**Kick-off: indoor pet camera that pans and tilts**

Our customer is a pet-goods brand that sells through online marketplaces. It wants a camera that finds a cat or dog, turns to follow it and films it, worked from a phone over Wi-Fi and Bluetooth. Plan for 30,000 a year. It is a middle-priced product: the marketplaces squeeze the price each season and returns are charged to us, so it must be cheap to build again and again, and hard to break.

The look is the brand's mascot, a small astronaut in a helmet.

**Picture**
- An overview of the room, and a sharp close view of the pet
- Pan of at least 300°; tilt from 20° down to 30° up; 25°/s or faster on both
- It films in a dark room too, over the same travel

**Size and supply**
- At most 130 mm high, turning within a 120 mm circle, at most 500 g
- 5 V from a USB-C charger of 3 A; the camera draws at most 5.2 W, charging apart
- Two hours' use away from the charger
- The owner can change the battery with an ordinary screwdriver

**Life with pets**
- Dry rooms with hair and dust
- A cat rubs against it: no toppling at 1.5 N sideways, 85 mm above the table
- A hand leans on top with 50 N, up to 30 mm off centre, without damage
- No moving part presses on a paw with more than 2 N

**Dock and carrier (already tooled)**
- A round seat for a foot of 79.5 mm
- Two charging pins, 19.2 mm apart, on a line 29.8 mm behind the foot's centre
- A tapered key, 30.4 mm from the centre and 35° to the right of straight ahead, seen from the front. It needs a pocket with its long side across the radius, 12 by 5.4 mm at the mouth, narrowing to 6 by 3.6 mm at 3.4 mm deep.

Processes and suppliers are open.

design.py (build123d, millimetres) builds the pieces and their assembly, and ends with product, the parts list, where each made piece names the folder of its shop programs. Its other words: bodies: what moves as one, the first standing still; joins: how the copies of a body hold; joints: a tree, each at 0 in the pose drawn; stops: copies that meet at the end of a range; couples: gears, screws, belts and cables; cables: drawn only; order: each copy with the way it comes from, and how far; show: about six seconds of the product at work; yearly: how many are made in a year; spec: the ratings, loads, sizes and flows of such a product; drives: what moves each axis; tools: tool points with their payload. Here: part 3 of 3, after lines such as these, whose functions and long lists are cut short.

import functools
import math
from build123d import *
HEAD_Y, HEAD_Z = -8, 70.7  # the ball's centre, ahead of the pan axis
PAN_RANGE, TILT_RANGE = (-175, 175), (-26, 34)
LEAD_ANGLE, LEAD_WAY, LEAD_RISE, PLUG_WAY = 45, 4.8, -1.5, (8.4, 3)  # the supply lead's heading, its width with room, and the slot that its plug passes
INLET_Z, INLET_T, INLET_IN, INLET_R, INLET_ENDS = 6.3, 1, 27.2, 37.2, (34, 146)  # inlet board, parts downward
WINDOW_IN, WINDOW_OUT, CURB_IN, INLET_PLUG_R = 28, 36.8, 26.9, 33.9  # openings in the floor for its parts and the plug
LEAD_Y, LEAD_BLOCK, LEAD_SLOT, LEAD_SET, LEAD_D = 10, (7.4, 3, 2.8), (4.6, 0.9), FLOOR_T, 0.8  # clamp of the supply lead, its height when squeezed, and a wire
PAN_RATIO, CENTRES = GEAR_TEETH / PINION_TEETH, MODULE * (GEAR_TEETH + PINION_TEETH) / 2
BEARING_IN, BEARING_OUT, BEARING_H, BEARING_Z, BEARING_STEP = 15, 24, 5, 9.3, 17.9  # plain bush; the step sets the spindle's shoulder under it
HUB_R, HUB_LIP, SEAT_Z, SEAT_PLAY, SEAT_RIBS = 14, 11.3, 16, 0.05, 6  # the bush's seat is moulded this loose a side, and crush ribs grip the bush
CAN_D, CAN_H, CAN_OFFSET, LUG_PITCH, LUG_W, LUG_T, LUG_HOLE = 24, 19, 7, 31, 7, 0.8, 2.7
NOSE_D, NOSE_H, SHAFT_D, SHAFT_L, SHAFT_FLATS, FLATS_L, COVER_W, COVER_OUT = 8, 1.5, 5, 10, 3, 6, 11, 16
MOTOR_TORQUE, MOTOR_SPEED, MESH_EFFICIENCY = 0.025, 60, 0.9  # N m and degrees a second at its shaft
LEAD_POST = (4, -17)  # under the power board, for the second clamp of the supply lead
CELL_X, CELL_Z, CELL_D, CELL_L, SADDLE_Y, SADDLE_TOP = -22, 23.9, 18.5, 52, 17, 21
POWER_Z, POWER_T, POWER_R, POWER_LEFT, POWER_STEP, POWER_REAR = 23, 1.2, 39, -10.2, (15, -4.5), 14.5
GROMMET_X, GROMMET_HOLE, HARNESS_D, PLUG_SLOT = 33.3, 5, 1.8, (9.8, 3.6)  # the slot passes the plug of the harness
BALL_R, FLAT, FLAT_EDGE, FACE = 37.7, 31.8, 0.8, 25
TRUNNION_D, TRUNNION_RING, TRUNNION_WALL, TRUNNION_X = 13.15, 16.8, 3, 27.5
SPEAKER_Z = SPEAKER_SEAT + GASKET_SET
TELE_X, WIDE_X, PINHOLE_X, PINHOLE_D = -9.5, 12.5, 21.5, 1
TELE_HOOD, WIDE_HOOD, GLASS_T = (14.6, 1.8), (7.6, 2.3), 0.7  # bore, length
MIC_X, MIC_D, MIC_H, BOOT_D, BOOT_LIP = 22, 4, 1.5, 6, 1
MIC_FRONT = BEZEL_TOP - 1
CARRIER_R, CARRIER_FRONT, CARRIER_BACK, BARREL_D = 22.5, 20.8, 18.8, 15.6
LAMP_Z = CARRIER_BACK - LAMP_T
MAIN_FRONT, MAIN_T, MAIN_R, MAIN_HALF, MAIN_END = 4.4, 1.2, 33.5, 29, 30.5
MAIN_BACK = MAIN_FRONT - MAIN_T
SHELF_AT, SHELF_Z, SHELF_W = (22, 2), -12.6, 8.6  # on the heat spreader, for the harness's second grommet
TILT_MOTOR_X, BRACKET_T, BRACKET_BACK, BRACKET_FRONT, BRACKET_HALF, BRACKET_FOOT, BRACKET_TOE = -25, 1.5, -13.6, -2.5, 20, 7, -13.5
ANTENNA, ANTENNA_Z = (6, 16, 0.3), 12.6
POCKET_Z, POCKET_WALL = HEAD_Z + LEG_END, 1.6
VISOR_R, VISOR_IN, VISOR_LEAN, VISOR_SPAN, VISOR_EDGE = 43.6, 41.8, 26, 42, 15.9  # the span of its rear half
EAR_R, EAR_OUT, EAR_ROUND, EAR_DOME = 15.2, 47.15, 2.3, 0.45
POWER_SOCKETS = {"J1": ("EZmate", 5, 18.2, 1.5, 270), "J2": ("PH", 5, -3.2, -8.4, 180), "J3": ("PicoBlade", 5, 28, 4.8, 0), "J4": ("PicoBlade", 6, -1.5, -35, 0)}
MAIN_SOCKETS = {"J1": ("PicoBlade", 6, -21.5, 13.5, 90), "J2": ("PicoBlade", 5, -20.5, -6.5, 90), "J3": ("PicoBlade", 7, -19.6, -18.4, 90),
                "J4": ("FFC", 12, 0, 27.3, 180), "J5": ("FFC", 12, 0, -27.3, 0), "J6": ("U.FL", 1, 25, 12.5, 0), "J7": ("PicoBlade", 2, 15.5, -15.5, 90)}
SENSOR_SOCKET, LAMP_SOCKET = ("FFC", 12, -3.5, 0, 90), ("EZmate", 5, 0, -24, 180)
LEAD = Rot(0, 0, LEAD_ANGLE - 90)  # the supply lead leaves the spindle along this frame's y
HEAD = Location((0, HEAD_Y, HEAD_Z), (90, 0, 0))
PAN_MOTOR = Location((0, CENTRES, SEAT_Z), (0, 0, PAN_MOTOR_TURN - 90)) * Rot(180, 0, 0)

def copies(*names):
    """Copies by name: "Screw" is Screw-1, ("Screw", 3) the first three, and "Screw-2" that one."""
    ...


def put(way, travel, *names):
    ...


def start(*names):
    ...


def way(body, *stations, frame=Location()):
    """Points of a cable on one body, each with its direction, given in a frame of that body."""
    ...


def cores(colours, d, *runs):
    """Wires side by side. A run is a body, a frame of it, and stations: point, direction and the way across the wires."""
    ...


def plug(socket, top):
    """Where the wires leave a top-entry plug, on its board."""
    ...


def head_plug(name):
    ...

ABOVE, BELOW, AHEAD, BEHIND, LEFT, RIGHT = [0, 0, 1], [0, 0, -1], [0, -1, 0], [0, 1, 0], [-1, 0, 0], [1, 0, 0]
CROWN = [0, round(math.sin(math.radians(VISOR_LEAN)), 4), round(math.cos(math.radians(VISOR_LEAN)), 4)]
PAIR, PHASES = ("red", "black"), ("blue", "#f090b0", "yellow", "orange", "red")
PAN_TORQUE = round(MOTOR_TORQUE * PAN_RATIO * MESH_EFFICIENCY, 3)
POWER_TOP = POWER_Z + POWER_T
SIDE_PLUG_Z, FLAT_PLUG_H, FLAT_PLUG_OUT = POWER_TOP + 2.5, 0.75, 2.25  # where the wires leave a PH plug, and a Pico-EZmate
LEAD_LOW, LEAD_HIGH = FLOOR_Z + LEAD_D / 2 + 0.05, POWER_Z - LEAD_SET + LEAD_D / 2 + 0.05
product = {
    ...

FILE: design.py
    "joins": [[*copies(a, b), how] for how, pairs in {
        "glue": [("Grip ring", "Foot cover"), ("Cable clamp-2", "Chassis"), ("Home magnet-1", "Foot"), ("Home magnet-2", "Idle arm"), ("Speaker gasket", "Head rear"), ("Cell pad", "Chassis"), ("Cell", "Cell pad"),
                 ("Face ring", "Head front"), ("Sensor window", "Head front"), ("Sensor window-2", "Head front"), ("Face plate", "Face ring"), ("Tele hood", "Head front"), ("Wide hood", "Head front"), ("Tele window", "Tele hood"),
                 ("Tele trim ring", "Face ring"), ("Wide trim ring", "Bezel"), ("Visor rim", "Visor"), ("Base ring", "Cone"),
                 ("Wide window", "Wide hood"), ("Antenna", "Head front"),
                 ("Tele lens", "Lens carrier"), ("Wide lens", "Lens carrier"),  # a drop on each thread, once the lens is focused
                 ("Thermal pad", "Video processor"),  # it only clings by its tack
                 ("Tele lens glass", "Tele lens"), ("Wide lens glass", "Wide lens")],
        "press": [("Pan bush", "Chassis"), ("Pinion", "Stepper shaft-1"),
                  ("Microphone", "Microphone boot"), ("Microphone boot", "Head front"), ("Harness grommet-1", "Cone"), ("Harness grommet-2", "Heat spreader")],
        "snap": [("Circlip", "Spindle"), ("Bezel", "Head front"), ("Ear cap-1", "Visor"), ("Ear cap-2", "Visor")],
        "rests": [("Thrust ring", "Foot")],
        "solder": [*((part, "Inlet board") for part in ("USB-C socket", "Power switch", "Supply socket-2", "Dock contact-1", "Dock contact-2")),
                   *((part, "Power board") for part in ("Supply socket", "Cell socket", "Motor socket-1", "Harness socket-1", "Pan Hall switch")),
                   *((part, "Main board") for part in ("Video processor", "Harness socket-2", "Motor socket-2", "Face socket", "Antenna socket", "Speaker socket", "Flat cable socket-3", "Flat cable socket-4")),
                   ("Flat cable socket-1", "Sensor board-1"), ("Flat cable socket-2", "Sensor board-2"), ("Lamp socket", "Lamp board")],
    }.items() for a, b in pairs],
    "joints": [
        {"name": "pan", "type": "hinge", "on": "foot", "moves": "body", "at": [0, 0, BEARING_Z + BEARING_H / 2], "axis": ABOVE, "range": list(PAN_RANGE)},
        {"name": "tilt", "type": "hinge", "on": "body", "moves": "head", "at": [0, HEAD_Y, HEAD_Z], "axis": LEFT, "range": list(TILT_RANGE)},
        {"name": "pan motor", "type": "hinge", "on": "body", "moves": "pan pinion", "at": [0, CENTRES, SEAT_Z], "axis": ABOVE},
    ],
    "couples": [{"follows": "pan motor", "drive": "pan", "ratio": PAN_RATIO, "between": copies("Pinion", "Spindle")}],
    "stops": [*({"joint": "pan", "at": end, "between": copies("Chassis", "Foot")} for end in PAN_RANGE), *({"joint": "tilt", "at": end, "between": copies("Head rear", "Drive arm")} for end in TILT_RANGE)],
    "drives": [
        {"joint": "pan", "by": ["Stepper-1", "Stepper shaft-1"], "rated": PAN_TORQUE, "peak": PAN_TORQUE, "speed": MOTOR_SPEED / PAN_RATIO},
        {"joint": "tilt", "by": ["Stepper-2", "Stepper shaft-2"], "rated": MOTOR_TORQUE, "peak": MOTOR_TORQUE, "speed": MOTOR_SPEED / 2},
    ],
    "tools": [{"on": "Tele window-1", "at": [TELE_X, HEAD_Y - FACE - TELE_HOOD[1] - GLASS_T, HEAD_Z], "payload_kg": 0}],
    # Rails, each with the most that it is built for; they do not peak together, and the camera draws 2.3 W as a rule and 5.2 W at most.
    # VIN 5 V 3 A, from the USB-C socket through a blocking transistor or from the dock contacts through a diode, then the inlet board's fuse and the supply lead to power J1.
    # BAT 3.7 V 2 Ah on power J2, charged at 0.5 A by the TP4056 and read by an LC709203F gauge, so that the processor warns and shuts down in time.
    # +5V 1.5 A, from the MIC2253 boost converter on VIN or the cell. At 1.5 A it takes 2.5 A from VIN with charging, or 3 A from the empty cell; both plugs bear 4 A.
    # On +5V: the head's converters 0.85 A and the tilt stepper 0.2 A, by the harness, whose plugs bear 2 A; the pan stepper 0.2 A and the power board's +3V3 0.02 A: 1.27 A in all.
    # In the head +3V3 0.7 A, +1V8 0.3 A and +0V9 1 A from three TLV62569; +2V8 0.2 A from +3V3, and on each sensor board +1V8 and +1V2 from that, by MIC5504s.
    # A load switch ahead of the converter cuts both drives and the head when the slide switch under the foot is off or the cell is down to 3.1 V; charging goes on.
    # Pan stepper: the power board's ULN2003LV, by its lead to power J3. Tilt stepper: the main board's ULN2003LV, by its lead to main J2.
    # Pan Hall switch and pairing button: on the power board, read by its TCA9534 over the harness. Tilt home switch, magnetoresistive: on the main board, read by the processor.
    # Image sensors: flat cables to main J4 and J5. Microphone, and the lower lamp board with its 940 nm night lamp (0.15 A on +3V3), status lamp and light sensor: one lead to main J3.
    # The upper lamp board has only a second such night lamp, fed by two wires from the lower board; one lamp is lit at a time.
    # Antenna: coaxial lead to main J6. Speaker, 0.5 W: the PAM8302, by its leads to main J7. There is no brake or fan.
    "cables": [
        *cores(("black", "black", "yellow", "red", "red"), LEAD_D,  # supply lead, plugged at both ends: minus, the switch's line and plus, under the foot's floor and up the spindle
               ("foot", LEAD, [((0, INLET_PLUG_R - FLAT_PLUG_OUT, INLET_Z - FLAT_PLUG_H), AHEAD, LEFT), *(((0, y, LEAD_LOW), AHEAD, LEFT) for y in (CURB_IN - 0.8, LEAD_Y, LEAD_RISE + 2)),
                               ((0, LEAD_RISE - 1, LEAD_LOW + 3), ABOVE, LEFT)]),
               ("body", Location(), [((-0.9, -0.9, 9.8), (0.25, 0.25, 1), (-1, 0, 0)), ((0, 0, 14), (0.2, 0.1, 1), (-0.7, -1, 0)), ((5.5, -1, 18.8), (1, -0.2, 0.05), (-0.2, -1, 0)), ((21, -3, 18.2), (1, -0.3, 0), (-0.3, -1, 0)),  # a loop that lets the foot be laid aside
                                     ((29, -12, 18), AHEAD, LEFT), ((21, -20, 18), (-1, -0.3, 0), (-0.3, 1, 0)), ((10, -24.5, 20), (-1, -0.1, 0.2), (-0.1, 1, 0)),
                                     *(((LEAD_POST[0], y, LEAD_HIGH), BEHIND, RIGHT) for y in (LEAD_POST[1] - 1.5, POWER_STEP[1] - 1)),
                                     ((6.5, 0, 23), (0.7, 0.7, 0.55), (1, -1, 0)), ((POWER_SOCKETS["J1"][2] - FLAT_PLUG_OUT, POWER_SOCKETS["J1"][3], POWER_TOP + FLAT_PLUG_H), RIGHT, AHEAD)])),
        {"d": HARNESS_D, "finish": "black rubber", "through": [  # head harness: a service loop over the power board, up the idle arm and through its spigot; six wires in a sleeve, drawn as one
            *way("body", (plug(POWER_SOCKETS["J4"], POWER_TOP), ABOVE), ((3.8, -32.8, 35.3), (1, 0.45, 0)), ((13, -27, 34), (1, 0.7, -0.25)), ((24, -20.5, 31), (1, 0.6, -0.25)), ((30.5, -14.2, 29.3), (0.5, 1, 0.05)),
                 ((GROMMET_X, HEAD_Y, POCKET_Z - 2), ABOVE), ((33.6, HEAD_Y, POCKET_Z + 7), ABOVE), ((33.7, HEAD_Y, HEAD_Z - 15), ABOVE), ((33.95, HEAD_Y, HEAD_Z - 5), ABOVE), ((27.8, HEAD_Y, HEAD_Z + 1), LEFT)),
            *way("head", ((SHELF_AT[0], SHELF_AT[1] - 0.4, -6), (0, 0.1, -1)), ((*SHELF_AT, SHELF_Z - 1), (0, 0, -1)), ((21.8, 7.8, -19.4), (0, 1, 0)),
                 ((*head_plug("J1")[:2], SHELF_Z - 1), (0, 0, 1)), (head_plug("J1"), (0, 0, 1)), frame=HEAD)]},
        *cores(("red", "red", "white", "black", "black"), 1,  # cell: plus, thermistor and minus
               ("body", Location(), [((CELL_X + 8.5, 22, CELL_Z + 3.7), (0.7, -1, 0), (-0.4, 0, 1)), ((-8.3, 10, SIDE_PLUG_Z + 1), (0.3, -1, 0), (-1, 0, 0.8)),
                                     ((POWER_SOCKETS["J2"][2], POWER_SOCKETS["J2"][3] + 5.5, SIDE_PLUG_Z), AHEAD, LEFT)])),
        *cores(PHASES[::-1], 0.8,  # pan stepper: blue on pin 1 of its socket, and the red common on pin 5
               ("body", PAN_MOTOR, [((COVER_W / 2, 2.5 - CAN_OFFSET - COVER_OUT, -13), (1, 0, 0), (0, 0, -1))]),
               ("body", Location(), [((22.3, 17, 31), (0.1, -1, 0.7), (-1, 0, 0.6)), ((24.5, 9, 35), (0.5, -1, 0), (-1, -0.5, 0)), (plug(POWER_SOCKETS["J3"], POWER_TOP), BELOW, LEFT)])),
        *cores(PHASES, 0.8,  # tilt stepper: a loop behind the fins, which lets the shells stand 40 apart while it is plugged in
               ("head", HEAD, [((TILT_MOTOR_X + CAN_H - 2, 0, -20.5), (1, 0, 0), (0, 1, 0)), ((-2, 6.5, -20.2), (0, 1, 0), (-1, 0, 0)), ((-2, 12, -20.2), (0, 1, 0), (-1, 0, 0)),
                               ((4.3, 18.5, -20.2), (1, 0, 0), (0, 1, 0)), ((10.5, 12, -20.2), (0, -1, 0), (1, 0, 0)), ((10.5, -1, -20.2), (0, -1, 0), (1, 0, 0)),
                               ((16, -6.5, -20), (1, 0, 0.1), (0, 1, 0)), ((*head_plug("J2")[:2], -15), (0, 0, 1), (0, 1, 0)), (head_plug("J2"), (0, 0, 1), (0, 1, 0))])),
        *cores(PAIR, 0.8,  # speaker: a loop under the fins, likewise
               ("head", HEAD, [((0, 9.5, SPEAKER_Z + 3.3), (1, 0.1, 0.4), (0, 1, 0)), ((10.5, 6, -23.2), (0.7, -1, 0), (1, 0.7, 0)), ((13, -12, -23), (-0.1, -1, 0.1), (1, -0.1, 0)),
                               ((8, -21, -21.5), (-1, -0.7, 0.2), (0.7, -1, 0)), ((-3, -25, -18.5), (-1, 0, 0.5), (0, -1, 0)), ((-8.5, -20.5, -12), (-0.6, 0.8, 1), (-0.8, -0.6, 0)),
                               ((-13.5, -16, -6.8), (-1, 0.4, 0.9), (-0.4, -1, 0)), (head_plug("J7"), (0, 0, 1), (0, -1, 0))])),
        {"d": 0.8, "finish": "red rubber", "through": way(  # microphone: a twisted pair, drawn as one
            "head", ((MIC_X + 1, 0, MIC_FRONT - BOOT_LIP - MIC_H), (0.1, 0, -1)), ((23.8, 0, CARRIER_BACK), (0.2, -0.1, -1)), ((25, -9, 13), (0, -1, -0.3)), ((24.8, -21.2, 4), (-0.1, -0.1, -1)),
            ((24.8, -20, -2.5), (0, 0.2, -1)), ((22.2, -18.9, -5.3), (-1, 0.3, 0)), (head_plug("J3"), (0, 0, 1)), frame=HEAD)},
        {"d": 1, "finish": "black rubber", "through": way(  # lower lamp board: five fine wires, drawn as one
            "head", ((0, LAMP_SOCKET[3] - FLAT_PLUG_OUT, LAMP_Z - FLAT_PLUG_H), (0, -1, 0)), ((1, -29.3, 13.8), (0.4, 0, -1)), ((5.5, -25.8, 10.5), (0.9, 1, -0.1)), ((11, -23.4, 10.3), (1, 0, 0)), ((18, -23.3, 9.8), (1, 0, -0.3)),
            ((23.5, -22.9, 4), (0, 0, -1)), ((24, -23, -2.5), (0, 0, -1)), ((21.8, -20.7, -5.7), (-1, 1, 0)), (head_plug("J3"), (0, 0, 1)), frame=HEAD)},
        *cores(PAIR, 0.8,  # upper lamp board: soldered to both lamp boards, and laid between the lens barrels
               ("head", HEAD, [((2.8, y, LAMP_Z - 0.45), (0, -1, 0), (1, 0, 0)) for y in (16.8, -16.8)])),
        *({"d": 0.3, "finish": "white plastic", "through": way(  # flat cable of each image sensor, round the edge of the main board
            "head", ((x + s * (SENSOR_SOCKET[2] + 2.8), 0, 7.9), (s, 0, 0)), ((x + s * 5, 0, 7.7), (s, 0, 0)), ((0, s * 6, 7.2), (0, s, 0)),
            ((0, s * MAIN_END, MAIN_FRONT + 0.6), (0, s, 0)), ((0, s * (MAIN_END + 1.5), MAIN_BACK + 0.35), (0, 0, -1)), ((0, s * (MAIN_END - 0.4), MAIN_BACK - 1.1), (0, -s, 0)), frame=HEAD)} for x, s in ((TELE_X, 1), (WIDE_X, -1))),
        {"d": 0.8, "finish": "grey rubber", "through": way(  # antenna, in the front shell with the main board; its lead passes the notch round the tilt motor
            "head", ((-MAIN_SOCKETS["J6"][2] + 1.2, MAIN_SOCKETS["J6"][3], MAIN_BACK - 1.8), (1, 0, 0)), ((-20.5, 10.3, 1.3), (0.3, -1, 0.3)), ((-20.5, 8, 4.2), (-0.3, -0.3, 1)), ((-24.5, 5.5, 8), (-1, -0.6, 0.6)),
            ((TRUNNION_WALL - FLAT + 0.7, 3, ANTENNA_Z - 1), (-0.6, -0.5, 1)), frame=HEAD)},
    ],
    # Every lead comes with its plugs on. The harness is plugged into the main board and laid into the heat spreader's shelf and the open trunnion before the head is closed.
    # It is laid sideways through the slits of the bush and the idle arm, and its plug drops through the slot in the cone. The tilt motor is first run to the middle of its range.
    # The supply lead is plugged into the power board and its other plug dropped down the spindle. Once the foot is on, it is laid in the channel
    # and plugged into the inlet board from below, through the floor, before the cover goes on. Cables are no steps of the order
    "order": [
        {"group": "cameras", "steps": [
            start("Lens carrier"), put(AHEAD, 20, "Tele lens", "Tele lens glass"), put(AHEAD, 20, "Wide lens", "Wide lens glass"), put(AHEAD, 12, "Tele dust ring", "Wide dust ring"),
            *(step for k in (1, 2) for step in ({"group": f"sensor {k}", "steps": [start(f"Sensor board-{k}"), put(BEHIND, 5, f"Flat cable socket-{k}")]}, put(BEHIND, 15, f"@sensor {k}"))),
            put(BEHIND, 15, ("Sensor screw", 4))]},
        {"group": "main board", "steps": [
            start("Main board"), put(BEHIND, 10, "Video processor", "Harness socket-2", "Motor socket-2", "Face socket", "Antenna socket", "Speaker socket", "Flat cable socket-3", "Flat cable socket-4")]},
        {"group": "lamp board", "steps": [start("Lamp board"), put(BEHIND, 5, "Lamp socket")]},
        {"group": "tilt motor", "steps": [start("Motor bracket"), put(RIGHT, 35, "Stepper-2", "Stepper shaft-2"), put(RIGHT, 25, ("Tilt motor screw", 2))]},
        {"group": "rear shell", "steps": [
            start("Head rear"), put(AHEAD, 35, "Speaker gasket"), put(AHEAD, 35, "Speaker"), put(AHEAD, 35, "Speaker clamp"), put(AHEAD, 35, ("Clamp screw", 2)),
            put(AHEAD, 35, "@tilt motor"), put(AHEAD, 25, ("Bracket screw", 2))]},
        {"group": "microphone", "steps": [start("Microphone boot"), put(BEHIND, 6, "Microphone")]},
        {"group": "drive arm", "steps": [start("Drive arm"), put(RIGHT, 12, "Tilt bush-1")]},
        {"group": "idle arm", "steps": [start("Idle arm"), put(LEFT, 12, "Tilt bush-2", "Home magnet-2")]},
        {"group": "head", "steps": [
            start("Head front"), put(AHEAD, 15, "Bezel"), put(AHEAD, 10, "Face ring"), put(AHEAD, 10, ("Sensor window", 2)), put(AHEAD, 10, "Face plate"), put(AHEAD, 10, "Tele trim ring", "Wide trim ring"),
            put(AHEAD, 10, "Tele hood", "Wide hood"), put(AHEAD, 10, "Tele window", "Wide window"), put(BEHIND, 35, "@microphone"), {"put": copies("Antenna"), "path": [[6, 0, 0], [0, 25, 0]]},
            put(BEHIND, 35, "@cameras"), put(BEHIND, 35, "@lamp board"), put(BEHIND, 35, "Lamp board-2"), put(BEHIND, 35, ("Carrier screw", 2)),
            put(BEHIND, 15, "@main board"), put(BEHIND, 15, ("Main board screw", 2), "Thermal pad"), put(BEHIND, 15, "Heat spreader"), put(BEHIND, 30, ("Spreader screw", 2)),
            put(BEHIND, 10, "Harness grommet-2"), put(BEHIND, 35, "@rear shell"), put(BEHIND, 35, ("Head screw", 4)), put(LEFT, 20, "@drive arm"), put(RIGHT, 20, "@idle arm")]},
        {"group": "power board", "steps": [
            start("Power board"), put(ABOVE, 10, "Supply socket", "Cell socket", "Motor socket-1", "Harness socket-1"), put(BELOW, 12, "Pan Hall switch")]},
        {"group": "chassis", "steps": [
            start("Chassis"), put(BELOW, 12, "Pan bush"), put(BELOW, 8, "Bearing retainer"), put(BELOW, 10, ("Retainer screw", 2)), put(BELOW, 15, "Spindle"), put(ABOVE, 30, "Circlip"),
            put(ABOVE, 40, "Stepper-1", "Stepper shaft-1"), put(ABOVE, 35, ("Pan motor screw", 2)), put(BELOW, 12, "Pinion"), put(ABOVE, 30, "Cell pad"), put(ABOVE, 30, "Cell", "Cable clamp-2"),
            put(ABOVE, 30, "@power board"), put(ABOVE, 25, ("Power board screw", 3))]},
        {"group": "inlet board", "steps": [start("Inlet board"), put(BELOW, 10, "USB-C socket", "Power switch", "Supply socket-2", ("Dock contact", 2))]},
        {"group": "foot", "steps": [
            start("Foot"), put(ABOVE, 15, "Home magnet-1"), put(ABOVE, 15, "@inlet board"), put(ABOVE, 15, ("Inlet screw", 2)), put(ABOVE, 10, "Thrust ring")]},
        {"group": "visor", "steps": [start("Visor rim"), put(CROWN, 50, "Visor")]},
        start("Cone"), put(ABOVE, 40, "@head"), put(BELOW, 35, ("Arm screw", 4)), put(BELOW, 25, "Harness grommet"), put(BELOW, 12, "Base ring"), put(BELOW, 40, "@chassis"), put(BELOW, 45, ("Chassis screw", 4)),
        put(BELOW, 15, "@foot"), put(BELOW, 10, "Cable clamp-1"), put(BELOW, 10, "Foot cover"), put(BELOW, 15, ("Spindle screw", 3)), put(BELOW, 5, "Grip ring"), put(CROWN, 70, "@visor"),
        put(LEFT, 15, "Visor screw-1", "Visor screw-2"), put(RIGHT, 15, "Visor screw-3", "Visor screw-4"), put(LEFT, 15, "Ear cap-1"), put(RIGHT, 15, "Ear cap-2"),
    ],
    "show": [
        {"move": {"pan": -45, "tilt": TILT_RANGE[0]}, "seconds": 1.5}, {"move": {"pan": 45, "tilt": -5}, "seconds": 3}, {"move": {"pan": 25, "tilt": TILT_RANGE[1]}, "seconds": 1.3}, {"move": {"pan": 0, "tilt": 0}, "seconds": 1.2},
    ],
    "spec": {"grams": 450, "size": [2 * EAR_OUT, None, HEAD_Z + VISOR_R], "volts": 5, "watts": 5.2},
}
